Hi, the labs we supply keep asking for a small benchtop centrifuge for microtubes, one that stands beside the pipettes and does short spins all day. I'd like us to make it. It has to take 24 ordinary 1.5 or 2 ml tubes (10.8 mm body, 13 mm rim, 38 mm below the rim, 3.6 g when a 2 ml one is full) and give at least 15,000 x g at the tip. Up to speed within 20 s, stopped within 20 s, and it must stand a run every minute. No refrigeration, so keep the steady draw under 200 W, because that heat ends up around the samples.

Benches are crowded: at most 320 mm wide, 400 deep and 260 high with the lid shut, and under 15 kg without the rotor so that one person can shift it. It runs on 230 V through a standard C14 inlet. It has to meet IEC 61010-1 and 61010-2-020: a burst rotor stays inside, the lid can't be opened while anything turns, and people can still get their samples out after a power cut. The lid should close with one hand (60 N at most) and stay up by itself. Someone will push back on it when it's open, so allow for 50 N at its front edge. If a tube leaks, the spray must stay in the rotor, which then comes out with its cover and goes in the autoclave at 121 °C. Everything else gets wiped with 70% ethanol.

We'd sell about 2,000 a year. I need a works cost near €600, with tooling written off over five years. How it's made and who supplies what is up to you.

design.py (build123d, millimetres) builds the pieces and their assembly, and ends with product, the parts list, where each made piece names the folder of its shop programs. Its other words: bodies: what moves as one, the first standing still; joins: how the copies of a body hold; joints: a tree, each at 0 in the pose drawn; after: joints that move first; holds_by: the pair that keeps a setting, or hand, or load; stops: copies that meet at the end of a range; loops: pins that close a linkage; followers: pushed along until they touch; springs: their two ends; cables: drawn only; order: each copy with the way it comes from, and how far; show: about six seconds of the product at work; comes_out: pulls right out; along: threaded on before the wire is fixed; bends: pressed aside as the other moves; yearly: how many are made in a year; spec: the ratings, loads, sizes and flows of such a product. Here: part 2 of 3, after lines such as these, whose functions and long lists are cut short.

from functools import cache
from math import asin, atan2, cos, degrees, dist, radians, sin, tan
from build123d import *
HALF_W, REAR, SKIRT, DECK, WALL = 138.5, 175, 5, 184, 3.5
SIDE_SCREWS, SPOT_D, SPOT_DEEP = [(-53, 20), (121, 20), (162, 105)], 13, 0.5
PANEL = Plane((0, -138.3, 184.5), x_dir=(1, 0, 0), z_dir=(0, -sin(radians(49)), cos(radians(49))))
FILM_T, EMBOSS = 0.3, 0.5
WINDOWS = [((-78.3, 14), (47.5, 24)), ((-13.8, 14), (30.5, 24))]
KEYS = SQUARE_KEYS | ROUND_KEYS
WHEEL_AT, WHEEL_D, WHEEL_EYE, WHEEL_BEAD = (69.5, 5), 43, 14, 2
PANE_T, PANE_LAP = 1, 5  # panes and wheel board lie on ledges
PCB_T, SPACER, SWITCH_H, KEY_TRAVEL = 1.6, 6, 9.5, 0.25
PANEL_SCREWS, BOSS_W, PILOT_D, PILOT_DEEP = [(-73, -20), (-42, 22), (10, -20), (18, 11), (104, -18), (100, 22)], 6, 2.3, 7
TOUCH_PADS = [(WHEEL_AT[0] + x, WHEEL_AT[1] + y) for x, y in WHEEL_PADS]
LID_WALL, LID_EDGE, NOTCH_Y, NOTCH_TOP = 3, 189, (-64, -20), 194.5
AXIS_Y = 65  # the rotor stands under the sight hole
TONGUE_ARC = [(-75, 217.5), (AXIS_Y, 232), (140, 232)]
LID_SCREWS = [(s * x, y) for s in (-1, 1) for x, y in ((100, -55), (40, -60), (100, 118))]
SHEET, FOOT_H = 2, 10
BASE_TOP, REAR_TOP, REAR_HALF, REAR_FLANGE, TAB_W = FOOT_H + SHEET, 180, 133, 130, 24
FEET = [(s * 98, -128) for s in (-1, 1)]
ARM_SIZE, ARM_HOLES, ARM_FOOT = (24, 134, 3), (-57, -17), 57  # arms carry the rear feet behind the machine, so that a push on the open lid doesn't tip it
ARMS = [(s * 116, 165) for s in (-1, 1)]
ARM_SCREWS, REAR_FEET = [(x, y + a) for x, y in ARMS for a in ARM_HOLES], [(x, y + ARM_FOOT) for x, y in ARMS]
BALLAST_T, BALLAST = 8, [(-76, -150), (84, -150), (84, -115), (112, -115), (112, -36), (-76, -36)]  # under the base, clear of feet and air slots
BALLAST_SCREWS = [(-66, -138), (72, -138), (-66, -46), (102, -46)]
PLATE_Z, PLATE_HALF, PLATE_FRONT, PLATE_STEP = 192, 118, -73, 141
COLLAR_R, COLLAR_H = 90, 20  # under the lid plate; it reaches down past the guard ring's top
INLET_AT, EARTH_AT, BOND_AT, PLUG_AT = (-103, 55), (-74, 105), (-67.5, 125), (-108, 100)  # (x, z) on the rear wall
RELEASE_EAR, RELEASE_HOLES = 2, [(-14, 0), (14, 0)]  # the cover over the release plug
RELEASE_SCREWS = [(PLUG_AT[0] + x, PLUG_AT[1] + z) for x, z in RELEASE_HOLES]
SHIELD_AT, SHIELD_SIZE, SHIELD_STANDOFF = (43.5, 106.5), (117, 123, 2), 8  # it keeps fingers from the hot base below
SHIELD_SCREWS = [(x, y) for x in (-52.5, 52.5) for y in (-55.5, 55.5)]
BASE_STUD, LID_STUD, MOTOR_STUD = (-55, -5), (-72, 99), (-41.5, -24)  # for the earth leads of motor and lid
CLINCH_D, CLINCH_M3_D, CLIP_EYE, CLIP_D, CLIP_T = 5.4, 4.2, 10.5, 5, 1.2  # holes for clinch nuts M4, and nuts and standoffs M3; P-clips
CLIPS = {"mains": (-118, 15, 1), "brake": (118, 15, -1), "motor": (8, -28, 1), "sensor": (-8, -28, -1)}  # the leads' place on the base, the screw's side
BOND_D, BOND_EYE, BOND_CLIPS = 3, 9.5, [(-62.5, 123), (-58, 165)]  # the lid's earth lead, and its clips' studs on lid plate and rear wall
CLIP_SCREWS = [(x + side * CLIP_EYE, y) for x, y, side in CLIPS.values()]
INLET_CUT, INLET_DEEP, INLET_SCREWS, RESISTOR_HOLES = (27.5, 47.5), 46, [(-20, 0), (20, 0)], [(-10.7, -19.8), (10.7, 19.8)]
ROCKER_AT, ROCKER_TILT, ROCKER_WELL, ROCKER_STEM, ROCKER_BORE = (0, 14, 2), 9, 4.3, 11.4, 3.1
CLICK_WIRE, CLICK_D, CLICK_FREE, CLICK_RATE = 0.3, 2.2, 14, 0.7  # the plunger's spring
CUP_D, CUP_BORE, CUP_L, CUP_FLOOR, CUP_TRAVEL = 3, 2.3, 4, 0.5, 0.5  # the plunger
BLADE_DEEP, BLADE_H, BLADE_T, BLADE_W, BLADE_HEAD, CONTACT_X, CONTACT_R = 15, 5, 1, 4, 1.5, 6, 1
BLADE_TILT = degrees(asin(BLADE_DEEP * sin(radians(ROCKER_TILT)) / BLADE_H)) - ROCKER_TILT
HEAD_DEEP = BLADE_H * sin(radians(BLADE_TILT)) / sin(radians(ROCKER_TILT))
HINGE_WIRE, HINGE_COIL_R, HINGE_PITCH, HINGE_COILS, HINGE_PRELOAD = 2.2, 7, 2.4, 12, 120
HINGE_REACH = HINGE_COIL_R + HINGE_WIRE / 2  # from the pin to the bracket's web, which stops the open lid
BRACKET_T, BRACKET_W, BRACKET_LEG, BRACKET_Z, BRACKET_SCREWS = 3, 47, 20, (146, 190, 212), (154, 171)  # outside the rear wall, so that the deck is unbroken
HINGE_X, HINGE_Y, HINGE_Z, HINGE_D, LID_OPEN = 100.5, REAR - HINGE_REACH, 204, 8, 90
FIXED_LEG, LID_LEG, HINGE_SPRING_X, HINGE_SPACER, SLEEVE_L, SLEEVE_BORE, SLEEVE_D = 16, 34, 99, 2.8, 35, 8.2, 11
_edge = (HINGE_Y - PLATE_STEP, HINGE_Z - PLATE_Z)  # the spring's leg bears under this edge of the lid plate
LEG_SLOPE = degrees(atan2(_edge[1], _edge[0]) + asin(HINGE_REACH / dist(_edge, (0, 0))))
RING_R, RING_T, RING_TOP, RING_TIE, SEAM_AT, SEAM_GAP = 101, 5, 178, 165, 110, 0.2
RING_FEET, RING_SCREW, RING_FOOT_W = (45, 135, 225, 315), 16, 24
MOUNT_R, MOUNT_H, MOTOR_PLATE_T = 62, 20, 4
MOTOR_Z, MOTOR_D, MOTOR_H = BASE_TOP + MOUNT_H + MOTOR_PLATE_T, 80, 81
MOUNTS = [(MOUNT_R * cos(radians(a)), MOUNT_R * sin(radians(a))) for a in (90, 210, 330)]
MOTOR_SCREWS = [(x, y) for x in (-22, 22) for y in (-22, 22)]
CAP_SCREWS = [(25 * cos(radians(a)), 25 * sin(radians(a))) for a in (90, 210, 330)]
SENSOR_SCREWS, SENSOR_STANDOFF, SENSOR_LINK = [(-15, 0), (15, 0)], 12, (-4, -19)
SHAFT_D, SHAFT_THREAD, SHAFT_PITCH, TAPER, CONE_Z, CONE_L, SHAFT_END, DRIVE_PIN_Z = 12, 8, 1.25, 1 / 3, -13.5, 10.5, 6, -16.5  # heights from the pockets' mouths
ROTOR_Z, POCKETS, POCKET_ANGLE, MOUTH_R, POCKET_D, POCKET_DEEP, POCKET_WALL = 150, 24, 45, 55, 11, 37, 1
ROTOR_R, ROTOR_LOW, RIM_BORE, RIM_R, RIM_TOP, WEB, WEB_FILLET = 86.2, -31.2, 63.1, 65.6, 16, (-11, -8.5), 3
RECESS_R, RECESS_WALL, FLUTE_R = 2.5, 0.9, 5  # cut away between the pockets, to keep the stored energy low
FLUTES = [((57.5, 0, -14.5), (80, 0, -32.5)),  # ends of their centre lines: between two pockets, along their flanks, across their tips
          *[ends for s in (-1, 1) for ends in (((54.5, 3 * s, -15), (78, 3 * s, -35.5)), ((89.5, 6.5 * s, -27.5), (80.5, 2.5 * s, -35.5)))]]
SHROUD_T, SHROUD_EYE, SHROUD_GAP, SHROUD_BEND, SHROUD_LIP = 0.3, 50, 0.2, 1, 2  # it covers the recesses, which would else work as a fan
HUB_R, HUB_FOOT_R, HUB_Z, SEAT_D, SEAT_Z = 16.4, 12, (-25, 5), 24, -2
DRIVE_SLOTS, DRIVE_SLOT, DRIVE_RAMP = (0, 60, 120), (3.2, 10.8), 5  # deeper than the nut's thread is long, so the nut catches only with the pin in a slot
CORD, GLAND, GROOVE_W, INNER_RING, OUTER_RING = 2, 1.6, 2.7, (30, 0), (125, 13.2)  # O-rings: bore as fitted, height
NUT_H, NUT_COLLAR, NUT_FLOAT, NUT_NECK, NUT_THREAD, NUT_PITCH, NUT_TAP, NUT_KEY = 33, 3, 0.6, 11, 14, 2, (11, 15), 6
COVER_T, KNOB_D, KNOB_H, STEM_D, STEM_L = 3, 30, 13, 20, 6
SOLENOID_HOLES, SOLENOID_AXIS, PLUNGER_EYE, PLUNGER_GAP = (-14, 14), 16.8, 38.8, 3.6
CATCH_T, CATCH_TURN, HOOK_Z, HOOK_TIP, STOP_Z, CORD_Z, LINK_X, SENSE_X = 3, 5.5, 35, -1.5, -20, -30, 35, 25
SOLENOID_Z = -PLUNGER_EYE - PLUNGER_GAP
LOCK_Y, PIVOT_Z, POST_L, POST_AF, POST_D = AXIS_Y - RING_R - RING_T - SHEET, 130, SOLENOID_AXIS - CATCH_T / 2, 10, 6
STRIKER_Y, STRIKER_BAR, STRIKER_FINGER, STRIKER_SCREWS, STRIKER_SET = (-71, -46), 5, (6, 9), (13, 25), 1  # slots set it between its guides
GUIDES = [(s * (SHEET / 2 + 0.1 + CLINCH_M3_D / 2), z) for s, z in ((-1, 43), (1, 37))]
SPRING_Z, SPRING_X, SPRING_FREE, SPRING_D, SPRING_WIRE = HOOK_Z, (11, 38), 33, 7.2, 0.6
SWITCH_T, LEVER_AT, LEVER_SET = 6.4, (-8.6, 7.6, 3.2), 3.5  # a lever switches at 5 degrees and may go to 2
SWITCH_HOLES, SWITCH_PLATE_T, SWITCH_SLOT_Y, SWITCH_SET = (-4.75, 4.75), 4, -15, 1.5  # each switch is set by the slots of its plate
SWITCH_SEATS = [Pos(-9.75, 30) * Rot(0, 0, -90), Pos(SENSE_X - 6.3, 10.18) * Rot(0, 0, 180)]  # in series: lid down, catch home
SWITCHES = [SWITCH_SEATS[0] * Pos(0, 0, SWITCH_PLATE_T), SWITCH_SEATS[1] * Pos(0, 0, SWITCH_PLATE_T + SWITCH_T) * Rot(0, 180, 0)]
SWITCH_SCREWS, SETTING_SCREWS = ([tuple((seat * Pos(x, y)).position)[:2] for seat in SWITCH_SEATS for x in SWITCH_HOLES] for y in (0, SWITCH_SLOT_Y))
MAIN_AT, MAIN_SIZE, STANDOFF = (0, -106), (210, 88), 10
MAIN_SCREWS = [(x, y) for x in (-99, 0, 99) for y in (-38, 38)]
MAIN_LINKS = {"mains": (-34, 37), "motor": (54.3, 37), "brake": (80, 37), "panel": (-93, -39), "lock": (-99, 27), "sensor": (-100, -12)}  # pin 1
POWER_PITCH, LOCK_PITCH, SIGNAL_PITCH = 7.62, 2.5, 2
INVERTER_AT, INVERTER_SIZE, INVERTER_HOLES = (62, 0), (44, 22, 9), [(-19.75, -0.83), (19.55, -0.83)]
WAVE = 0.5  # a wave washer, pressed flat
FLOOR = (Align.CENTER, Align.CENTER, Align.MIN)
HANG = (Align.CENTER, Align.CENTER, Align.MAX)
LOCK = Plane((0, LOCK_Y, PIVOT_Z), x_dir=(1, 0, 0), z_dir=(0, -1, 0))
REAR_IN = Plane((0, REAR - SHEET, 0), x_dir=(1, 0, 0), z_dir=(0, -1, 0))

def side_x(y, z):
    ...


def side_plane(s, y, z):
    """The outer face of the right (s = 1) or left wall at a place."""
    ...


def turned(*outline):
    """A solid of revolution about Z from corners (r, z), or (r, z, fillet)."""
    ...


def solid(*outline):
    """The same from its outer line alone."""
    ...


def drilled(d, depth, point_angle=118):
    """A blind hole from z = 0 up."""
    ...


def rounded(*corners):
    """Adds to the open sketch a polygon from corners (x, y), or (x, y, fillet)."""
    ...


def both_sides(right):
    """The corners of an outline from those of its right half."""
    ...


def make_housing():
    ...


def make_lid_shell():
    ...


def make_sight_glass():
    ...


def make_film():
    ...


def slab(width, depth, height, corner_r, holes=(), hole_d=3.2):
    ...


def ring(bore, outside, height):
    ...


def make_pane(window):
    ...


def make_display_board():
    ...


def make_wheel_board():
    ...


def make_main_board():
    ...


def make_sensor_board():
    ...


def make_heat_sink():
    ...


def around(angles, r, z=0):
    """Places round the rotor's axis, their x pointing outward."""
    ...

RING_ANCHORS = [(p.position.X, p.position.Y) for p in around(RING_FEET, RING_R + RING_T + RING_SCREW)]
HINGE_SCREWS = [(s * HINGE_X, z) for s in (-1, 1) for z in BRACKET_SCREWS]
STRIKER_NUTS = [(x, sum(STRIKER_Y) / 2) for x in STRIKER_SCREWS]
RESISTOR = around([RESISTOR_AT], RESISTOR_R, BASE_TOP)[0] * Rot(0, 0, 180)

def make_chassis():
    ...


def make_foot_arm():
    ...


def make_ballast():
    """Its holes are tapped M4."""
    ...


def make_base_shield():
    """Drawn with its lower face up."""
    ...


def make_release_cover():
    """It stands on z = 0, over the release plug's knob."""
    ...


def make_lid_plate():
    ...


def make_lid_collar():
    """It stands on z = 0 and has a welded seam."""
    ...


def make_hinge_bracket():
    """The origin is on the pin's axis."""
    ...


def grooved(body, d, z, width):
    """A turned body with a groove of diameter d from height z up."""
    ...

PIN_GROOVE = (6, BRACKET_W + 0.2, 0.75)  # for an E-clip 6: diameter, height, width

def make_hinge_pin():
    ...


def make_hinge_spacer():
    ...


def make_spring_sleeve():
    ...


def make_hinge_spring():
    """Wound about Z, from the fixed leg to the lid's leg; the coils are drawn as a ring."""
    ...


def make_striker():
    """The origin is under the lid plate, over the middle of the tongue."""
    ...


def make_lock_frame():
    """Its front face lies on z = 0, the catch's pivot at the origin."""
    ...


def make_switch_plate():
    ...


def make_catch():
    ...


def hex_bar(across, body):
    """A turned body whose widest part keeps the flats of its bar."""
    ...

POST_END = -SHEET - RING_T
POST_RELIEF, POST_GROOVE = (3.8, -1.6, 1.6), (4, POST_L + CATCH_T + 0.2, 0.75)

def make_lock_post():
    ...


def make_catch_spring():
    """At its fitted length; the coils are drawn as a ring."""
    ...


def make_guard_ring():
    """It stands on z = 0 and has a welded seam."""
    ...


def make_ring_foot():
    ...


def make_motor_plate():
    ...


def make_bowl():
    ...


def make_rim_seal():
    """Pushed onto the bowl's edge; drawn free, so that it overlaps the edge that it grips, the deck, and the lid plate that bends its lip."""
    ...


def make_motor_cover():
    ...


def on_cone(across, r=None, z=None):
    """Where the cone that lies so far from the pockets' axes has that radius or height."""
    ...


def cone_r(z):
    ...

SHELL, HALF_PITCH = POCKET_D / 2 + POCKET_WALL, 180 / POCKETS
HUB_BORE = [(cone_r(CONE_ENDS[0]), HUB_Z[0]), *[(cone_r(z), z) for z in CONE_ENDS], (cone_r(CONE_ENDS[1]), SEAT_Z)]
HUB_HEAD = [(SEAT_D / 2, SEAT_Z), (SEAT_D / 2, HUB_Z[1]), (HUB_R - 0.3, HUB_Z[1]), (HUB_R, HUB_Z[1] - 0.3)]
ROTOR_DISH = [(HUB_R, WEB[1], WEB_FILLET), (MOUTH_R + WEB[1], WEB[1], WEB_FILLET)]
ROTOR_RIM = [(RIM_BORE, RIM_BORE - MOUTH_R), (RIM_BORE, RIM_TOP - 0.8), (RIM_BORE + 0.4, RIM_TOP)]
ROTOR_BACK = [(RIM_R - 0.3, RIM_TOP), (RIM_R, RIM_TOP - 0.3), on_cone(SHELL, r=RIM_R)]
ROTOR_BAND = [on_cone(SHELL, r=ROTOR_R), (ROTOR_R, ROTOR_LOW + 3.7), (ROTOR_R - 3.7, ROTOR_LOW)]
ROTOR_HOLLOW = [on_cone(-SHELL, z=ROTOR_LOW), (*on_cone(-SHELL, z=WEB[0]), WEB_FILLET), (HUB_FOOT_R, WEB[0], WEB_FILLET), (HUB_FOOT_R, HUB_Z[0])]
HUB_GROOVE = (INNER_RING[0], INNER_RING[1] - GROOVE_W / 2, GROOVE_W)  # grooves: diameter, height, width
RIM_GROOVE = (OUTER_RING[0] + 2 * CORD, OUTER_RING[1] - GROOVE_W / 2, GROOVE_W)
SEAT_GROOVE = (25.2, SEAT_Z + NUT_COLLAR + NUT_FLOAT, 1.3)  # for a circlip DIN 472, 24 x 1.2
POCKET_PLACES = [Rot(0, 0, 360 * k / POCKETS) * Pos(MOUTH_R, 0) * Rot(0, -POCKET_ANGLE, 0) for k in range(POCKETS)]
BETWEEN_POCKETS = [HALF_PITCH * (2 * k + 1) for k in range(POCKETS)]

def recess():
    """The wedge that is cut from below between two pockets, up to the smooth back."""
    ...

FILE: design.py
def flute(ends):
    start, end = map(Vector, ends)
    with BuildPart() as cut:
        with BuildSketch(Plane((start + end) / 2, x_dir=end - start, z_dir=Vector(0, 0, 1).cross(end - start))):
            SlotCenterToCenter((end - start).length, 2 * FLUTE_R)
            split(bisect_by=Plane.XZ, keep=Keep.BOTTOM)
        revolve(axis=Axis(start, end - start))
    return cut.part


def make_rotor():
    """One piece with its hub, so that it is balanced on its own cone."""
    r, side = POCKET_D / 2, DRIVE_SLOT[0] / 2
    with BuildPart() as rotor:
        add(grooved(turned(*HUB_BORE, *HUB_HEAD, *ROTOR_DISH, *ROTOR_RIM, *ROTOR_BACK, *ROTOR_BAND, *ROTOR_HOLLOW), *HUB_GROOVE))
        for d, z, width in (RIM_GROOVE, SEAT_GROOVE):
            with Locations((0, 0, z)):
                Cylinder(d / 2, width, align=FLOOR, mode=Mode.SUBTRACT)
        for angle in DRIVE_SLOTS:  # their ramps meet in ridges, and turn the drive pin into the nearest slot
            with BuildSketch(Plane.YZ.rotated((0, 0, angle))), Locations((0, HUB_Z[0])):
                rounded(*both_sides([(DRIVE_RAMP, 0), (side, DRIVE_RAMP - side), (side, DRIVE_SLOT[1])]))
            extrude(amount=HUB_FOOT_R + 1, both=True, mode=Mode.SUBTRACT)
        with Locations(*POCKET_PLACES):
            add(turned((0, 0.5), (r + 1, 0.5), (r, -0.5), (r, -POCKET_DEEP), (0, -POCKET_DEEP - r / tan(radians(59)))), mode=Mode.SUBTRACT)
        for ends in FLUTES:
            add([Rot(0, 0, angle) * flute(ends) for angle in BETWEEN_POCKETS], mode=Mode.SUBTRACT)
        add([Rot(0, 0, angle) * recess() for angle in BETWEEN_POCKETS], mode=Mode.SUBTRACT)
    return rotor.part


def shroud_line(out):
    """The shroud's section from its eye to its band, so far out from its inner face."""
    gap, mitre = SHROUD_GAP + out, tan(radians(POCKET_ANGLE / 2))
    top, low, bend = WEB[0] - out, ROTOR_LOW - gap, SHROUD_BEND + out
    foot = ROTOR_BAND[2][0] + gap * mitre
    return [(SHROUD_EYE, top), (*on_cone(-SHELL - gap, z=top), WEB_FILLET - gap), (*on_cone(-SHELL - gap, z=low), bend), (foot, low, bend), (ROTOR_R + out, low + ROTOR_R + out - foot, bend)]


def make_rotor_shroud(roll=POCKET_ANGLE):
    """It lies on the rotor's web and band, and its lip is rolled over the rotor's back."""
    (r, z), a = ROTOR_BAND[0], radians(roll)
    tip_r, tip_z = r - SHROUD_LIP * sin(a), z + SHROUD_LIP * cos(a)
    return turned(*shroud_line(0), (r, z), (tip_r, tip_z), (tip_r + SHROUD_T * cos(a), tip_z + SHROUD_T * sin(a)), (r + SHROUD_T, z + SHROUD_T * tan(a / 2)), *shroud_line(SHROUD_T)[::-1])


NUT_OUTLINE = [(SEAT_D / 2 - 0.6, 0), (SEAT_D / 2 - 0.2, 0.4), (SEAT_D / 2 - 0.2, NUT_COLLAR), (NUT_THREAD / 2, NUT_COLLAR), (NUT_THREAD / 2, NUT_H - 1.3), (NUT_THREAD / 2 - 1.3, NUT_H)]
NUT_RELIEF, KEY_PILOT = (NUT_THREAD - 2.8, NUT_NECK, 1.5 * NUT_PITCH), (NUT_KEY + 0.1, NUT_KEY + 2)


def make_rotor_nut():
    """Its collar is captive under a circlip in the hub, and jacks the rotor off the cone. A 6 mm key reaches it through the cover's knob."""
    with BuildPart() as nut:
        add(grooved(solid(*NUT_OUTLINE), *NUT_RELIEF))
        add([rod(SHAFT_THREAD, NUT_TAP[0]), drilled(6.8, NUT_TAP[1], 140)], mode=Mode.SUBTRACT)
        with Locations(Location((0, 0, NUT_H), (180, 0, 0))):
            add(drilled(*KEY_PILOT, 140), mode=Mode.SUBTRACT)
        with BuildSketch(Plane.XY.offset(NUT_H)):
            RegularPolygon(NUT_KEY / 2, 6, major_radius=False)
        extrude(amount=-NUT_KEY, mode=Mode.SUBTRACT)
    return nut.part


def make_rotor_cover():
    sleeve, plug, top = INNER_RING[0] / 2 + GLAND, OUTER_RING[0] / 2 + CORD - GLAND, RIM_TOP + COVER_T
    end, low = INNER_RING[1] - 4, OUTER_RING[1] - 3.5
    return turned((STEM_D / 2 + 0.2, top), (STEM_D / 2 + 0.2, RIM_TOP), (sleeve - 1.7, RIM_TOP, 0.8), (sleeve - 1.6, HUB_Z[1]), (sleeve - 0.05, HUB_Z[1]),  # it lands on the hub
                  (sleeve + 0.03, end + 2), (sleeve + 0.7, end), (sleeve + 2.2, end), (sleeve + 2.4, RIM_TOP, 0.8),
                  (plug - 2.3, RIM_TOP, 0.8), (plug - 2.2, low), (plug - 1, low), (plug - 0.02, low + 2.7), (plug + 0.03, RIM_TOP), (RIM_R, RIM_TOP), (RIM_R - 0.1, top, 1))


KNOB_STEM = [(STEM_D / 2 - 0.4, -STEM_L), (STEM_D / 2, -STEM_L + 0.4), (STEM_D / 2, 0), (KNOB_D / 2 - 0.5, 0), (KNOB_D / 2, 0.5)]
KNOB_HEAD = [(KNOB_D / 2 - 1, KNOB_H), (KNOB_D / 2, KNOB_H - 1)]
CLIP_GROOVE = (STEM_D - 1, -COVER_T - 1.5, 1.3)  # for a circlip 20


def make_cover_knob():
    """The origin is on the face that presses the cover; the rim is knurled."""
    return grooved(turned((NUT_THREAD / 2, -STEM_L), *KNOB_STEM, *KNOB_HEAD[::-1], (NUT_THREAD / 2, KNOB_H)), *CLIP_GROOVE)


# Bought parts, to their data sheets' outside and mounting sizes
def make_screw(d, length, head_d, head_h, sunk=False):
    head = [(d / 2, -head_h), (head_d / 2, 0), (0, 0)] if sunk else [(d / 2, 0), (head_d / 2, 0), (head_d / 2, head_h, 0.7 * head_h), (0, head_h)]
    with BuildPart() as screw:
        add(turned((0, -length), (d / 2, -length), *head))
        with BuildSketch(Plane.XY.offset(0 if sunk else head_h)):
            RegularPolygon(0.3 * d, 6, major_radius=False)
        extrude(amount=-0.6 * head_h, mode=Mode.SUBTRACT)
    return screw.part


def make_nut(d, across, height):
    return hex_bar(across, ring(d, 2 * across, height))


def make_clinch_nut(d=4):
    shank, body, height = {3: (CLINCH_M3_D, 6.3, 1.5), 4: (CLINCH_D, 7.9, 2)}[d]
    return turned((d / 2, -0.9), (shank / 2, -0.9), (shank / 2, 0), (body / 2, 0), (body / 2, height), (d / 2, height))


def make_wave_washer(d):
    return ring({2: 2.2, 4: 4.3, 5: 5.3, 6: 6.4}[d], {2: 5, 4: 9, 5: 10, 6: 12}[d], WAVE)


def make_p_clip(bore, eye):
    with BuildPart() as clip:
        with BuildSketch(Plane.XZ):
            Rectangle(eye + 5, 2 * CLIP_T, align=(Align.MIN, Align.MIN))
            with Locations((0, bore / 2 + CLIP_T)):
                Circle(bore / 2 + CLIP_T)
                Circle(bore / 2, mode=Mode.SUBTRACT)
        extrude(amount=5, both=True)
        with Locations((eye, 0)):
            Hole(2.2)
    return clip.part


def make_e_clip(groove, outside):
    with BuildPart() as clip:
        add(ring(groove, outside, 0.7))
        Box(0.8 * groove, outside, 2, align=(Align.CENTER, Align.MIN, Align.CENTER), mode=Mode.SUBTRACT)
    return clip.part


def make_circlip(groove, width, lug):
    """Width and lug are negative in a bore."""
    with BuildPart() as clip:
        add(ring(*sorted((groove, groove + 2 * width)), 1.2))
        with PolarLocations((groove + lug) / 2 + lug / 40, 2, 65, 100):
            Cylinder(0.45 * abs(lug), 1.2, align=FLOOR)
            Hole(1)
        Box(4, 2 * groove, 3, align=(Align.CENTER, Align.MIN, Align.CENTER), mode=Mode.SUBTRACT)
    return clip.part


def make_o_ring(bore):
    with BuildPart() as o_ring:
        Torus((bore + CORD) / 2, CORD / 2)
    return o_ring.part


def make_foot(height=FOOT_H):
    return turned((2.15, 0), (10, 0), (8.5, -height, 1), (4.5, -height), (4.5, -2.8), (2.15, -2.8))


def make_mount():
    return turned((3, 0), (10, 0), (10, MOUNT_H), (3, MOUNT_H), (3, MOUNT_H + 18), (0, MOUNT_H + 18), (0, 6), (3, 6))


def make_motor():
    r = MOTOR_D / 2
    with BuildPart() as motor:
        add(turned((SHAFT_D / 2 + 0.05, 0), (r, 0), (r, 18), (r - 1.5, 18), (r - 1.5, MOTOR_H - 18), (r, MOTOR_H - 18), (r, MOTOR_H, 3), (SHAFT_D / 2 + 0.05, MOTOR_H)))
        with Locations((0, -r, 10)):  # terminals
            Box(24, 12, 10)
        with Locations(*MOTOR_SCREWS):
            Cylinder(2.5, 10, align=FLOOR, mode=Mode.SUBTRACT)
        with Locations(*[(x, y, MOTOR_H) for x, y in CAP_SCREWS]):
            Hole(1.5, 8)
    return motor.part


def make_motor_shaft():
    """With its speed magnet below and its drive pin; heights from the pockets' mouths."""
    low, top = MOTOR_Z - ROTOR_Z - 9, CONE_Z + CONE_L
    with BuildPart() as shaft:
        add(turned((0, low), (7, low), (7, low + 4), (SHAFT_D / 2, low + 4), (SHAFT_D / 2, CONE_Z), (cone_r(top), top), (SHAFT_THREAD / 2, top), (SHAFT_THREAD / 2, SHAFT_END), (0, SHAFT_END)))
        with Locations((0, 0, DRIVE_PIN_Z)):
            Cylinder(1.5, 18, rotation=(0, 90, 0))
    return shaft.part


def make_tube():
    with BuildPart() as tube:
        add(turned((0, -38), (2, -38, 1.5), (5.4, -20), (5.4, 0), (6.5, 0), (6.5, 2.4), (0, 2.4)))
        with Locations((0.5, 0, 1.2)):  # hinge and thumb tab
            Box(17, 4, 1.2, align=FLOOR)
    return tube.part


def make_solenoid():
    with BuildPart() as solenoid:
        Box(50, 36, 31, align=FLOOR)
        with Locations(Location((-10, 0, SOLENOID_AXIS), (0, 90, 0))):
            Cylinder(6.1, 40, align=FLOOR, mode=Mode.SUBTRACT)
            Cylinder(2.1, 40, mode=Mode.SUBTRACT)
        with Locations(*[(x, 0) for x in SOLENOID_HOLES]):
            Cylinder(2, 3, align=FLOOR, mode=Mode.SUBTRACT)
    return solenoid.part


def make_plunger():
    """Pulled in, with its push pin; the origin is over the middle of the frame's base."""
    with BuildPart() as plunger:
        with Locations(Location((0, 0, SOLENOID_AXIS), (0, 90, 0))):
            add(solid((2, -38), (2, -10), (6, -10), (6, 44)))
        with Locations((44, 0, SOLENOID_AXIS)):
            Box(20, 14, 3.6, mode=Mode.SUBTRACT)
        with Locations((PLUNGER_EYE, 0)):
            Hole(2)
    return plunger.part


def make_lock_switch():
    with BuildPart() as case:
        with Locations((0, 2.2)):
            Box(19.8, 10.2, SWITCH_T, align=FLOOR)
        with Locations(*[(x, -6.1, SWITCH_T / 2) for x in (-8, 0.8, 8)]):
            Box(0.5, 6.4, 3.2)
        with Locations(*[(x, 0) for x in SWITCH_HOLES]):
            Hole(1.175)
        with Locations(LEVER_AT):
            Cylinder(0.65, 3.8, mode=Mode.SUBTRACT)
    return case.part


def make_switch_lever():
    with BuildPart() as lever:
        Cylinder(0.6, 3.6)
        Box(16, 0.3, 3.6, align=(Align.MIN, Align.CENTER, Align.CENTER))
    return lever.part


def make_lcd(window):
    return slab(*[size + 2 for size in WINDOWS[window][1]], WALL + SPACER - FILM_T - PANE_T - 0.5, 0.5)


def make_key_switch():
    with BuildPart() as body:
        Box(6, 6, 3.5, align=FLOOR)
        with GridLocations(0, 4.5, 1, 2):
            Box(9, 0.7, 0.3, align=FLOOR)
        with Locations((0, 0, 3.5)):
            Hole(1.85, 1.3)
    return body.part


def switch_room():
    """The rocker's well, whose floor stops it, and under it the blade's chamber."""
    with BuildPart() as room:
        Box(19.2, 13, 2 * ROCKER_WELL)
        Cylinder(0.65, 15.2, rotation=(90, 0, 0))
        Box(17, BLADE_W + 1, BLADE_DEEP + 3, align=HANG)
        with Locations((0, 0, -BLADE_DEEP)):  # the centre terminal cradles the blade
            Box(1.6, BLADE_W, 3, align=HANG, mode=Mode.SUBTRACT)
            Box(BLADE_T, BLADE_W, BLADE_T, rotation=(0, 45, 0))
            with Locations(*[Rot(0, s * BLADE_TILT, 0) * Pos(s * CONTACT_X, 0, BLADE_T / 2) for s in (-1, 1)]):  # its rest, and the fixed contact
                Cylinder(CONTACT_R, 3, align=HANG, mode=Mode.SUBTRACT)
    return room.part


def make_inlet():
    with BuildPart() as inlet:
        with BuildSketch():
            RectangleRounded(31, 51.5, 2)
            SlotOverall(50, 10)
        extrude(amount=3)
        with BuildSketch():
            RectangleRounded(INLET_CUT[0] - 0.4, INLET_CUT[1] - 0.4, 2.3)
        extrude(amount=-INLET_DEEP)
        with BuildSketch(Plane.XY.offset(3)), Locations((0, -13.5)):  # IEC 60320 C14
            Polygon((-12.3, -8.3), (12.3, -8.3), (12.3, 3.3), (7.3, 8.3), (-7.3, 8.3), (-12.3, 3.3), align=None)
        extrude(amount=-16.5, mode=Mode.SUBTRACT)
        for x, y, length in ((-7, -15.5, 12.5), (7, -15.5, 12.5), (0, -11.5, 15.5)):  # the earth pin makes first
            with Locations((x, y, -14)):
                Box(2, 4, length, align=FLOOR)
            with Locations((x, y, -INLET_DEEP)):
                Box(0.8, 4.8, 8, align=HANG)
        with Locations(ROCKER_AT):
            add(switch_room(), mode=Mode.SUBTRACT)
        with Locations((0, 0.3, 3)):  # drawer for the fuse, 5 x 20, T 3.15 A
            Box(23, 7, 1)
        with Locations(*[(x, y, 3) for x, y in INLET_SCREWS]):
            CounterSinkHole(1.7, 3.4, counter_sink_angle=90)
    return inlet.part


def make_rocker():
    with BuildPart() as rocker:
        with BuildSketch(Plane.XZ):
            Polygon((-8.8, 3.2), (0, 1.8), (8.8, 3.2), (8.2, -3), (-8.2, -3), align=None)
        extrude(amount=6.3, both=True)
        Cylinder(0.6, 15, rotation=(90, 0, 0))
        Box(ROCKER_BORE + 2, BLADE_W + 0.4, ROCKER_STEM, align=HANG)
        Cylinder(ROCKER_BORE / 2, ROCKER_STEM, align=HANG, mode=Mode.SUBTRACT)
        with Locations((0, 0, -ROCKER_STEM)):  # a fork for the blade's head
            Box(ROCKER_BORE, 2 * BLADE_W, 3.5, align=FLOOR, mode=Mode.SUBTRACT)
    return rocker.part


def make_rocker_plunger():
    """Its greased face on z = 0 presses the blade's head."""
    return turned((0, 0), (CUP_D / 2, 0), (CUP_D / 2, CUP_L), (CUP_BORE / 2, CUP_L), (CUP_BORE / 2, CUP_FLOOR), (0, CUP_FLOOR))


def make_rocker_spring():
    """At its fitted length; the coils are drawn as a ring."""
    return ring(CLICK_D - 2 * CLICK_WIRE, CLICK_D, HEAD_DEEP - BLADE_HEAD - CUP_FLOOR)


def make_contact_blade():
    """It rocks about Y, and the plunger throws it over centre."""
    with BuildPart() as blade:
        with BuildSketch(Plane.XZ):
            with Locations((0, BLADE_H / 2)):
                SlotCenterToCenter(BLADE_H, BLADE_T, rotation=90)
            with Locations((0, BLADE_H)):
                Circle(BLADE_HEAD)
            with Locations((0, BLADE_T)):
                Rectangle(2 * (CONTACT_X + CONTACT_R), BLADE_T)
        extrude(amount=BLADE_W / 2, both=True)
    return blade.part


def make_brake_resistor():
    with BuildPart() as resistor:
        add(slab(29, 50, 2, 1, RESISTOR_HOLES))
        Box(15, 50, 15, align=FLOOR)
        with Locations((0, 0, 8)):
            Cylinder(1, 70, rotation=(90, 0, 0))
    return resistor.part


def make_thermal_fuse():
    with BuildPart() as fuse:
        with Locations((0, 2)):
            Box(6, 10, 1, align=FLOOR)
        Hole(1.6)
        with Locations((0, 15)):
            Box(11, 18, 6, align=FLOOR)
        with Locations((-3, 26, 3), (3, 26, 3)):
            Cylinder(0.6, 6, rotation=(90, 0, 0))
    return fuse.part


def make_earth_tag():
    with BuildPart() as tag:
        add(ring(4.3, 8, 0.8))
        with Locations((0, -3.5, 0)):
            Box(3.5, 13, 0.8, align=(Align.CENTER, Align.MAX, Align.MIN))
    return tag.part


def rod(d, length):
    return solid((d / 2, 0), (d / 2, length))


def make_release_plug():
    return turned((0, -9), (5.5, -9, 1), (5.5, -7), (3, -6), (3, -1.5), (6.5, -1.5, 0.8), (6.5, 0), (5, 0), (5, SHEET), (5.4, SHEET + 0.4), (4.5, 9), (0, 9))


AXIS, ROTOR = Pos(0, AXIS_Y), Pos(0, AXIS_Y, ROTOR_Z)
DOWN = Rot(180, 0, 0)
BOARD_FACE = PANEL.offset(-WALL - SPACER).location
MAIN = Pos(*MAIN_AT, FOOT_H + STANDOFF + PCB_T)
SENSOR = AXIS * Pos(0, 0, MOTOR_Z - SENSOR_STANDOFF - PCB_T)
INLET = Plane((INLET_AT[0], REAR, INLET_AT[1]), x_dir=(-1, 0, 0), z_dir=(0, 1, 0)).location
ROCKER = INLET * Location(ROCKER_AT, (0, ROCKER_TILT, 0))
CUP = ROCKER * Pos(0, 0, BLADE_HEAD - HEAD_DEEP)
BLADE = INLET * Pos(ROCKER_AT) * Location((0, 0, -BLADE_DEEP), (0, -BLADE_TILT, 0))
FUSE = RESISTOR * Pos(*RESISTOR_HOLES[1], 2)
PLUG = REAR_IN.location * Pos(*PLUG_AT, -SHEET)
SHIELD = Pos(*SHIELD_AT, BASE_TOP - SHIELD_STANDOFF) * DOWN
ARM_LOW = FOOT_H - ARM_SIZE[2]
LOCK_AT = LOCK.location
SOLENOID = LOCK_AT * Pos(LINK_X, SOLENOID_Z) * Rot(0, 0, 90)
LID_SWITCH, CATCH_SWITCH = (LOCK_AT * switch for switch in SWITCHES)
SPRING_SEAT = LOCK_AT * Location((SPRING_X[1], SPRING_Z, SOLENOID_AXIS), (0, -90, 0))
STUDS = [REAR_IN.location * Pos(*EARTH_AT), REAR_IN.location * Pos(*BOND_AT, -SHEET) * DOWN, Pos(*BASE_STUD, BASE_TOP) * Rot(0, 0, 90),
         AXIS * Pos(*MOTOR_STUD, MOTOR_Z) * Rot(0, 0, 30), Pos(*LID_STUD, PLATE_Z + SHEET) * Rot(0, 0, 180)]  # three on the chassis (the lid's lead ends outside), then motor plate and lid plate
CLIP_STUDS = [Pos(*BOND_CLIPS[0], PLATE_Z + SHEET), REAR_IN.location * Pos(*BOND_CLIPS[1], -SHEET) * DOWN]
SIDES = [side_plane(s, y, z).location for s in (-1, 1) for y, z in SIDE_SCREWS]
PINS = [Plane((s * (HINGE_X - BRACKET_W / 2), HINGE_Y, HINGE_Z), z_dir=(s, 0, 0), x_dir=(0, s, 0)).location for s in (-1, 1)]
COILS = [Pos(s * HINGE_SPRING_X, HINGE_Y, HINGE_Z) * Plane.YZ.location for s in (-1, 1)]
TUBES = [ROTOR * POCKET_PLACES[k] * Pos(0, 0, 0.25) for k in (0, POCKETS // 2)]
KNOB = ROTOR * Pos(0, 0, RIM_TOP + COVER_T)


def on(place, spots, z=0, turn=Location()):
    return [place * Pos(x, y, z) * turn for x, y in spots]


def copies(piece, places):
    return [place * piece for place in places]


if __name__ == "__main__":
    here = Location()
    assembly = Compound(children=[
        here * make_chassis(),  # Chassis-1
        here * make_housing(),  # Housing-1
        *copies(make_clinch_nut(), [side * Pos(0, 0, -WALL - SHEET) * DOWN for side in SIDES] + on(here, FEET + ARM_SCREWS, BASE_TOP) + on(here, CLIP_SCREWS, FOOT_H, DOWN) + on(REAR_IN.location, HINGE_SCREWS + RELEASE_SCREWS)),  # Chassis nut
        *copies(make_screw(4, 8, 8.96, 2.48, True), [side * Pos(0, 0, -SPOT_DEEP) for side in SIDES]),  # Side screw
        *copies(make_foot(), on(here, FEET, FOOT_H)),  # Foot
        *copies(make_screw(4, 8, 8, 3.1), on(here, FEET, FOOT_H - 2.8, DOWN)),  # Foot screw
        *copies(make_foot_arm(), on(here, ARMS, ARM_LOW)),  # Foot arm
        *copies(make_screw(4, 8, 7.6, 2.2), on(here, ARM_SCREWS, ARM_LOW, DOWN)),  # Arm screw
        *copies(make_foot(ARM_LOW), on(here, REAR_FEET, ARM_LOW)),  # Rear foot
        *copies(make_screw(4, 6, 8, 3.1), on(here, REAR_FEET, ARM_LOW - 2.8, DOWN)),  # Rear foot screw
        Pos(0, 0, FOOT_H - BALLAST_T) * make_ballast(),  # Ballast-1
        *copies(make_screw(4, 8, 7.6, 2.2), on(here, BALLAST_SCREWS, BASE_TOP)),  # Ballast screw
        *copies(ring(3, CLINCH_M3_D, SHIELD_STANDOFF), on(SHIELD, SHIELD_SCREWS, -SHIELD_STANDOFF)),  # Shield standoff
        SHIELD * make_base_shield(),  # Base shield-1
        *copies(make_screw(3, 8, 6.72, 1.86, True), on(SHIELD, SHIELD_SCREWS, SHIELD_SIZE[2])),  # Shield screw
        *copies(make_p_clip(CLIP_D, CLIP_EYE), [Location((x, y, BASE_TOP), (0, 0, 90 - 90 * side)) for x, y, side in CLIPS.values()]),  # Cable clip
        *copies(make_screw(4, 8, 8, 3.1), on(here, CLIP_SCREWS, BASE_TOP + 2 * CLIP_T)),  # Clip screw
        *copies(rod(4, 12), [stud * Pos(0, 0, -SHEET) for stud in CLIP_STUDS]),  # Clip stud
        *copies(make_p_clip(BOND_D, BOND_EYE), [stud * Pos(-BOND_EYE, 0) for stud in CLIP_STUDS]),  # Lid lead clip
        *copies(make_nut(4, 7, 5), [stud * Pos(0, 0, 2 * CLIP_T) for stud in CLIP_STUDS]),  # Clip nut
        INLET * make_inlet(),  # Mains inlet-1
        ROCKER * make_rocker(),  # Mains rocker-1
        CUP * make_rocker_plunger(),  # Rocker plunger-1
        CUP * Pos(0, 0, CUP_FLOOR) * make_rocker_spring(),  # Rocker spring-1
        BLADE * make_contact_blade(),  # Contact blade-1
        *copies(make_screw(3, 10, 6.72, 1.86, True), on(INLET, INLET_SCREWS, 3)),  # Inlet screw
        *copies(make_nut(3, 5.5, 4), on(INLET, INLET_SCREWS, -SHEET, DOWN)),  # Inlet nut
        *copies(rod(4, 12), [stud * Pos(0, 0, -t) for stud, t in zip(STUDS, (SHEET, SHEET, SHEET, MOTOR_PLATE_T, SHEET))]),  # Earth stud
        *copies(make_earth_tag(), STUDS),  # Earth tag
        *copies(make_nut(4, 7, 5), [stud * Pos(0, 0, 0.8) for stud in STUDS]),  # Earth nut
        *copies(make_clinch_nut(3), on(RESISTOR, RESISTOR_HOLES, -SHEET, DOWN)),  # Resistor nut
        RESISTOR * make_brake_resistor(),  # Brake resistor-1
        FUSE * make_thermal_fuse(),  # Thermal fuse-1
        *copies(make_screw(3, 8, 5.6, 2.4), [FUSE * Pos(0, 0, 1), RESISTOR * Pos(*RESISTOR_HOLES[0], 2)]),  # Resistor screw
        *copies(ring(3, CLINCH_M3_D, STANDOFF), on(MAIN, MAIN_SCREWS, -STANDOFF - PCB_T)),  # Main standoff
        MAIN * Pos(0, 0, -PCB_T) * make_main_board(),  # Main board-1
        MAIN * Pos(*INVERTER_AT) * slab(*INVERTER_SIZE, 1, INVERTER_HOLES),  # Inverter module-1
        MAIN * Pos(*INVERTER_AT, INVERTER_SIZE[2]) * make_heat_sink(),  # Heat sink-1
        *copies(make_screw(3, 16, 5.6, 2.4), on(MAIN * Pos(*INVERTER_AT), INVERTER_HOLES, -PCB_T, DOWN)),  # Sink screw
        *copies(make_screw(3, 6, 5.6, 2.4), on(MAIN, MAIN_SCREWS) + on(SENSOR, SENSOR_SCREWS, 0, DOWN)),  # Board screw
        *copies(make_mount(), on(AXIS, MOUNTS, BASE_TOP)),  # Rubber mount
        *copies(make_wave_washer(6), on(AXIS, MOUNTS, FOOT_H, DOWN)),  # Mount washer
        *copies(make_screw(6, 8, 10.5, 3.3), on(AXIS, MOUNTS, FOOT_H - WAVE, DOWN)),  # Mount screw
        *copies(make_nut(6, 10, 7), on(AXIS, MOUNTS, MOTOR_Z)),  # Mount nut
        AXIS * Pos(0, 0, MOTOR_Z - MOTOR_PLATE_T) * make_motor_plate(),  # Motor plate-1
        AXIS * Pos(0, 0, MOTOR_Z) * make_motor(),  # Motor-1
        ROTOR * make_motor_shaft(),  # Motor shaft-1
        *copies(make_wave_washer(5), on(AXIS, MOTOR_SCREWS, MOTOR_Z - MOTOR_PLATE_T, DOWN)),  # Motor washer
        *copies(make_screw(5, 12, 9.5, 2.75), on(AXIS, MOTOR_SCREWS, MOTOR_Z - MOTOR_PLATE_T - WAVE, DOWN)),  # Motor screw
        *copies(ring(3, CLINCH_M3_D, SENSOR_STANDOFF), on(SENSOR, SENSOR_SCREWS, PCB_T)),  # Sensor standoff
        SENSOR * make_sensor_board(),  # Sensor board-1
        AXIS * Pos(0, 0, BASE_TOP) * make_guard_ring(),  # Guard ring-1
        *copies(make_ring_foot(), around(RING_FEET, RING_R + RING_T, BASE_TOP)),  # Ring foot
        *copies(make_screw(5, 8, 9.5, 2.75), [p * Rot(0, 90, 0) for p in around(RING_FEET, RING_R + RING_T + SHEET, BASE_TOP + RING_SCREW)]),  # Ring screw
        *copies(make_screw(5, 12, 9.5, 2.75), on(here, RING_ANCHORS, FOOT_H, DOWN)),  # Anchor screw
        *copies(make_nut(5, 8, 6.2), on(here, RING_ANCHORS, BASE_TOP + SHEET)),  # Anchor nut
        *copies(ring(5.3, 10, 1), [REAR_IN.location * Pos(0, RING_TIE, z) for z in range(REAR - SHEET - AXIS_Y - RING_R - RING_T)]),  # Tie shim
        REAR_IN.location * Pos(0, RING_TIE, -SHEET) * DOWN * make_screw(5, 10, 9.5, 2.75),  # Tie screw-1
        AXIS * make_bowl(),  # Bowl-1
        AXIS * make_rim_seal(),  # Rim seal-1
        AXIS * Pos(0, 0, MOTOR_Z + MOTOR_H) * make_motor_cover(),  # Motor cover-1
        *copies(make_screw(3, 8, 5.6, 2.4), on(AXIS, CAP_SCREWS, MOTOR_Z + MOTOR_H + 2)),  # Motor cover screw
        LOCK_AT * make_lock_frame(),  # Lock frame-1
        *copies(ring(3, CLINCH_M3_D, 14), on(LOCK_AT, GUIDES, -SHEET)),  # Striker guide
        *copies(make_lock_post(), on(LOCK_AT, [(0, 0), (0, STOP_Z)])),  # Lock post
        LOCK_AT * Pos(0, 0, POST_L + 0.05) * make_catch(),  # Catch-1
        *copies(make_e_clip(4, 9), on(LOCK_AT, [(0, 0), (0, STOP_Z)], POST_GROOVE[1] + 0.02)),  # Post clip
        LOCK_AT * Pos(SENSE_X, 0, POST_L + CATCH_T - 16) * rod(3, 16),  # Switch pin-1
        LOCK_AT * Location((SPRING_X[0], SPRING_Z, SOLENOID_AXIS), (0, 90, 0)) * make_catch_spring(),  # Catch spring-1
        SPRING_SEAT * make_screw(3, 8, 5.5, 3),  # Spring seat screw-1
        SPRING_SEAT * Pos(0, 0, -SHEET) * DOWN * make_nut(3, 5.5, 4),  # Spring seat nut-1
        SOLENOID * make_solenoid(),  # Solenoid-1
        SOLENOID * Pos(PLUNGER_GAP, 0) * make_plunger(),  # Solenoid plunger-1
        *copies(make_wave_washer(4), on(SOLENOID, [(x, 0) for x in SOLENOID_HOLES], -SHEET, DOWN)),  # Solenoid washer
        *copies(make_screw(4, 5, 7.6, 2.2), on(SOLENOID, [(x, 0) for x in SOLENOID_HOLES], -SHEET - WAVE, DOWN)),  # Solenoid screw
        LOCK_AT * Pos(LINK_X, 0, SOLENOID_AXIS - 8) * rod(4, 16),  # Link pin-1
        *copies(make_switch_plate(), [LOCK_AT * seat for seat in SWITCH_SEATS]),  # Switch plate
        *copies(make_screw(3, 6, 5.6, 2.4), on(LOCK_AT, SETTING_SCREWS, SWITCH_PLATE_T)),  # Switch plate screw
        *copies(make_lock_switch(), [LID_SWITCH, CATCH_SWITCH]),  # Lock switch
        *copies(make_switch_lever(), [switch * Location(LEVER_AT, (0, 0, LEVER_SET)) for switch in (LID_SWITCH, CATCH_SWITCH)]),  # Switch lever
        *copies(make_wave_washer(2), on(LOCK_AT, SWITCH_SCREWS, SWITCH_PLATE_T + SWITCH_T)),  # Switch washer
        *copies(make_screw(2, 10, 4, 1.6), on(LOCK_AT, SWITCH_SCREWS, SWITCH_PLATE_T + SWITCH_T + WAVE)),  # Switch screw
        PLUG * make_release_plug(),  # Release plug-1
        PLUG * DOWN * make_release_cover(),  # Release cover-1
        *copies(make_screw(4, 8, 7.6, 2.2), on(REAR_IN.location, RELEASE_SCREWS, -SHEET - RELEASE_EAR, DOWN)),  # Release screw
        PANEL.offset(-FILM_T).location * make_film(),  # Panel film-1
        PANEL.location * Pos(*WINDOWS[0][0], -FILM_T - PANE_T) * make_pane(0),  # Speed pane-1
        PANEL.location * Pos(*WINDOWS[1][0], -FILM_T - PANE_T) * make_pane(1),  # Time pane-1
        BOARD_FACE * Pos(0, 0, -PCB_T) * make_display_board(),  # Display board-1
        BOARD_FACE * Pos(*WINDOWS[0][0]) * make_lcd(0),  # Speed display-1
        BOARD_FACE * Pos(*WINDOWS[1][0]) * make_lcd(1),  # Time display-1
        *copies(make_key_switch(), on(BOARD_FACE, KEYS.values())),  # Key switch
        *copies(rod(3.5, SWITCH_H - 2.7), on(BOARD_FACE, KEYS.values(), 2.7)),  # Key button
        PANEL.location * Pos(*WHEEL_AT, -FILM_T - PANE_T) * make_wheel_board(),  # Wheel board-1
        *copies(rod(2, SPACER + WALL - FILM_T - PANE_T), on(BOARD_FACE, TOUCH_PADS)),  # Wheel contact

        *copies(make_screw(2.9, 8, 5.5, 2.4), on(BOARD_FACE, PANEL_SCREWS, -PCB_T, DOWN)),  # Panel screw
        here * make_lid_shell(),  # Lid shell-1
        here * make_lid_plate(),  # Lid plate-1
        AXIS * Pos(0, 0, PLATE_Z - COLLAR_H) * make_lid_collar(),  # Lid collar-1
        AXIS * Pos(0, 0, PLATE_Z + SHEET) * make_sight_glass(),  # Sight glass-1
        *copies(make_screw(3.5, 13, 6.6, 2.9), on(here, LID_SCREWS, PLATE_Z, DOWN)),  # Lid screw
        Pos(0, sum(STRIKER_Y) / 2, PLATE_Z) * make_striker(),  # Striker-1
        *copies(make_clinch_nut(), on(here, STRIKER_NUTS, PLATE_Z + SHEET)),  # Bracket nut
        *copies(make_screw(4, 8, 7.6, 2.2), on(here, STRIKER_NUTS, PLATE_Z - SHEET, DOWN) + on(REAR_IN.location, HINGE_SCREWS, -SHEET - BRACKET_T, DOWN)),  # Bracket screw
        *copies(make_hinge_bracket(), on(here, [(-HINGE_X, HINGE_Y), (HINGE_X, HINGE_Y)], HINGE_Z)),  # Hinge bracket
        *copies(make_hinge_pin(), PINS),  # Hinge pin
        *copies(make_hinge_spring(), COILS),  # Hinge spring
        *copies(make_hinge_spacer(), [pin * Pos(0, 0, BRACKET_W - BRACKET_T - HINGE_SPACER - 0.1) for pin in PINS]),  # Hinge spacer
        *copies(make_spring_sleeve(), [pin * Pos(0, 0, BRACKET_T + 0.5) for pin in PINS]),  # Spring sleeve
        *copies(make_e_clip(6, 12), [pin * Pos(0, 0, PIN_GROOVE[1] + 0.02) for pin in PINS]),  # Hinge clip
        ROTOR * make_rotor(),  # Rotor-1
        ROTOR * make_rotor_shroud(),  # Rotor shroud-1
        ROTOR * Pos(0, 0, INNER_RING[1]) * make_o_ring(INNER_RING[0]),  # Inner O-ring-1
        ROTOR * Pos(0, 0, OUTER_RING[1]) * make_o_ring(OUTER_RING[0]),  # Outer O-ring-1
        ROTOR * Pos(0, 0, SEAT_Z) * make_rotor_nut(),  # Rotor nut-1
        ROTOR * Pos(0, 0, SEAT_GROOVE[1] + 0.05) * make_circlip(SEAT_GROOVE[0], -2.6, -4.4),  # Nut circlip-1
        *copies(make_tube(), TUBES),  # Tube
        ROTOR * make_rotor_cover(),  # Rotor cover-1
        KNOB * make_cover_knob(),  # Cover knob-1
        KNOB * Pos(0, 0, CLIP_GROOVE[1] + 0.05) * make_circlip(CLIP_GROOVE[0], 2.6, 4),  # Knob circlip-1
    ])


def made(name, material, finish, **more):
    return {name: {"folder": name.lower().replace(" ", "_"), "material": material, "finish": finish, **more}}


def bought(name, what, material, finish, grams, **more):
    return {name: {"bought": what, "material": material, "finish": finish, "grams": grams, **more}}


def thread(male, d, pitch, start, end):
    return {"male": male, "d": d, "pitch": pitch, "from": start, "to": end}


def named(name, *numbers):
    return [f"{name}-{n}" for n in numbers or [1]]


def every(name, count):
    return named(name, *range(1, count + 1))


def point(place, x=0, y=0, z=0):
    return list((place * Pos(x, y, z)).position)


def put(names, way, travel=30, **more):
    return {"put": [names] if isinstance(names, str) else names, "from": list(way), "travel": travel, **more}


def normal(place, sign=1):
    return list(Plane(place).z_dir * sign)


def lead(d, colour, *stations):
    return {"d": d, "finish": colour + " plastic", "through": [["frame", list(at), list(way)] for at, way in stations]}


def socket(link, pin, pitch=POWER_PITCH):
    """A lead's end in a connector of the main board."""
    return point(MAIN * Pos(*MAIN_LINKS[link]), pin * pitch, 0, 2), BELOW


def tag(n, way):
    """A lead's end on an earth tag; way is 1 where it leaves the tag."""
    return point(STUDS[n], 0, -15.5, 0.6), list(Plane(STUDS[n]).y_dir * -way)


def heading(place, at, way):
    """A lead's station, given in the axes of a place."""
    return point(place, *at), (place * Pos(*way)).position - place.position


def clipped(clip, across=0, up=0):
    """A lead's way through one of the P-clips."""
    x, y, _ = CLIPS[clip]
    return [((x + across, y + end, BASE_TOP + CLIP_T + CLIP_D / 2 + up), FRONT) for end in (6, -6)]


def act(name, joint, travel, grip, at, by, curve, hold="Chassis-1"):
    return {"act": name, "joint": joint, "from": travel[0], "to": travel[1], "grip": grip, "at": at, "hold": hold, "by": by, "curve": curve, "source": "worked"}


UP, BELOW, FRONT, BEHIND, LEFT, RIGHT = (0, 0, 1), (0, 0, -1), (0, -1, 0), (0, 1, 0), (-1, 0, 0), (1, 0, 0)
OUT, IN = list(PANEL.z_dir), list(-PANEL.z_dir)
SHELL_COLOUR, EARTH_COLOUR, ZINC = "#dcdedc plastic", "#9acd32", "zinc steel"
FORMING_STEEL = "structural steel S355"
MOTOR = "three-phase induction motor 230 V 120 W (400 W and 0.5 Nm for 20 s), 14000 rpm, with thermal cut-out, cone shaft and speed magnet"
INLET_UNIT = ("IEC appliance inlet with switch, fuse and mains filter (common-mode choke, X2 and Y2 capacitors), C14, 4 A, screwed; "
              f"rocker 3 N, on a spring of wire {CLICK_WIRE}, free length {CLICK_FREE}, {CLICK_RATE} N/mm")
SOLENOID_UNIT = "open-frame solenoid 12 V 20 W, 50 x 36 x 31, 6 N at 12 mm, without spring"
SWITCH_UNIT = "lever microswitch 20 x 10 x 6.4, changeover, 0.5 N, solder tags"
KEY_UNIT = "SMD tact key 6 x 6, 9.5 high, 1.6 N"
NUT_ON, KNOB_ON = 360 * (SHAFT_END - SEAT_Z) / SHAFT_PITCH, 360 * (SEAT_Z + NUT_H - RIM_TOP - COVER_T + STEM_L) / NUT_PITCH  # so far the threads hold
NUT_OFF, KNOB_OFF = NUT_ON + 360, KNOB_ON + 360
LID_GRIP, LID_PRESS = [side_x(sum(NOTCH_Y) / 2, NOTCH_TOP) - 1, sum(NOTCH_Y) / 2, NOTCH_TOP], [0, TONGUE_ARC[0][0], TONGUE_ARC[0][1] + 1]
OPENED = {"catch": CATCH_TURN, "lid": LID_OPEN}
UNCOVERED = OPENED | {"knob": KNOB_OFF}
LEG_BEARS = (dist(_edge, (0, 0)) ** 2 - HINGE_REACH**2) ** 0.5  # along the lid's leg to the plate's edge
LEG_AT = tuple(Vector(-LEG_BEARS, HINGE_COIL_R).rotate(Axis.Z, LEG_SLOPE))[:2]

product = {
    "name": "Benchtop microcentrifuge, 24 x 1.5/2 ml",
    "yearly": 2000,
    "pieces": {
        **made("Housing", "PC-ABS V0", SHELL_COLOUR),
        **made("Lid shell", "PC-ABS V0", SHELL_COLOUR),
        **made("Sight glass", "PC", "clear"),
        **made("Panel film", "PET", "#f6f7fb plastic", flexible=True),
        **made("Speed pane", "PC", "clear"),
        **made("Time pane", "PC", "clear"),
        **made("Display board", "FR4", "green"),
        **made("Wheel board", "FR4", "green"),
        **made("Main board", "FR4", "green"),
        **made("Sensor board", "FR4", "green"),
        **made("Heat sink", "aluminium 6063-T6", "aluminium"),
        **made("Chassis", FORMING_STEEL, ZINC),
        **made("Guard ring", "mild steel S235", ZINC),
        **made("Foot arm", "mild steel S235", ZINC),
        **made("Ballast", "mild steel S235", ZINC),
        **made("Base shield", "FR4", "black plastic"),
        **made("Release cover", "PC-ABS V0", SHELL_COLOUR),
        **made("Ring foot", "steel DC01", ZINC),
        **made("Motor plate", "mild steel S235", ZINC),
        **made("Bowl", "PP", "grey plastic"),
        **made("Rim seal", "rubber EPDM", "black rubber"),
        **made("Motor cover", "PP", "black plastic"),
        **made("Lid plate", FORMING_STEEL, "light grey paint"),
        **made("Lid collar", FORMING_STEEL, "light grey paint"),
        **made("Hinge bracket", FORMING_STEEL, ZINC),
        **made("Hinge pin", "stainless steel 303", "stainless steel"),
        **made("Hinge spacer", "acetal (POM)", "white plastic"),
        **made("Spring sleeve", "acetal (POM)", "white plastic"),
        **made("Hinge spring", "spring steel", ZINC),
        **made("Striker", "stainless steel 304", "stainless steel"),
        **made("Lock frame", "steel DC01", ZINC),
        **made("Switch plate", "mild steel S235", ZINC),
        **made("Lock post", "free-cutting steel 11SMnPb30", ZINC, threads=[thread(True, 5, 0.8, [0, 0, POST_RELIEF[1]], [0, 0, POST_END])]),
        **made("Catch", "case-hardening steel 16MnCr5", "blackened steel"),
        **made("Catch spring", "spring steel", "steel", flexible=True),
        **made("Rotor", "aluminium 7075-T6", "#303236 anodised aluminium"),
        **made("Rotor shroud", "aluminium 5052-H32", "#303236 anodised aluminium", set=True),  # the rotor is balanced with it on
        **made("Rotor nut", "stainless steel 303", "stainless steel", threads=[thread(True, NUT_THREAD, NUT_PITCH, [0, 0, NUT_NECK + NUT_RELIEF[2]], [0, 0, NUT_H])]),
        **made("Rotor cover", "PSU", "clear"),
        **made("Cover knob", "aluminium 6061-T6", "black anodised aluminium", threads=[thread(False, NUT_THREAD, NUT_PITCH, [0, 0, -STEM_L], [0, 0, KNOB_H])]),
        **bought("Motor", MOTOR, "steel", "aluminium", 2600, threads=[thread(False, 5, 0.8, [x, y, 0], [x, y, 10]) for x, y in MOTOR_SCREWS] + [thread(False, 3, 0.5, [x, y, MOTOR_H], [x, y, MOTOR_H - 8]) for x, y in CAP_SCREWS]),
        **bought("Motor shaft", MOTOR, "steel", "steel", 110, threads=[thread(True, SHAFT_THREAD, SHAFT_PITCH, [0, 0, CONE_Z + CONE_L], [0, 0, SHAFT_END])]),
        **bought("Rubber mount", "anti-vibration bobbin 20 x 20, M6 male and female, 76 N/mm", "rubber", "black rubber", 20, threads=[thread(True, 6, 1, [0, 0, MOUNT_H], [0, 0, MOUNT_H + 18]), thread(False, 6, 1, [0, 0, 0], [0, 0, 6])]),
        **bought("Foot", "rubber foot 20 x 10, screw hole M4, 9 kg", "rubber", "black rubber", 3.4),
        **bought("Rear foot", "rubber foot 20 x 7, screw hole M4, 9 kg", "rubber", "black rubber", 2.4),
        **bought("Mains inlet", INLET_UNIT, "pa6", "black plastic", 75),
        **bought("Mains rocker", INLET_UNIT, "pc", "red plastic", 1.5),
        **bought("Rocker plunger", INLET_UNIT, "pa6", "white plastic", 0.02),
        **bought("Rocker spring", INLET_UNIT, "spring steel", "steel", 0.06),
        **bought("Contact blade", INLET_UNIT, "copper", "silver", 0.9),
        **bought("Earth tag", "crimp ring terminal M4, 0.5-1.5 mm2", "copper", "tin", 0.7),
        **bought("Brake resistor", "aluminium-housed resistor 470 ohm 50 W", "aluminium", "gold anodised aluminium", 30),  # on heat paste; the base is its heat sink
        **bought("Thermal fuse", "thermal fuse 150 C, 450 V DC 10 A, with screw tab", "pbt", "white plastic", 3),
        **bought("Inverter module", "three-phase IGBT power module 600 V 10 A, 3 W loss", "epoxy", "black plastic", 13),
        **bought("Solenoid", SOLENOID_UNIT, "zinc steel", ZINC, 205, threads=[thread(False, 4, 0.7, [x, 0, 0], [x, 0, 3]) for x in SOLENOID_HOLES]),  # its frame's threads are 2 deep, with room behind
        **bought("Solenoid plunger", SOLENOID_UNIT, "steel", "steel", 47),
        **bought("Lock switch", SWITCH_UNIT, "pbt", "black plastic", 1.6),
        **bought("Switch lever", SWITCH_UNIT, "stainless steel 301", "stainless steel", 0.15),
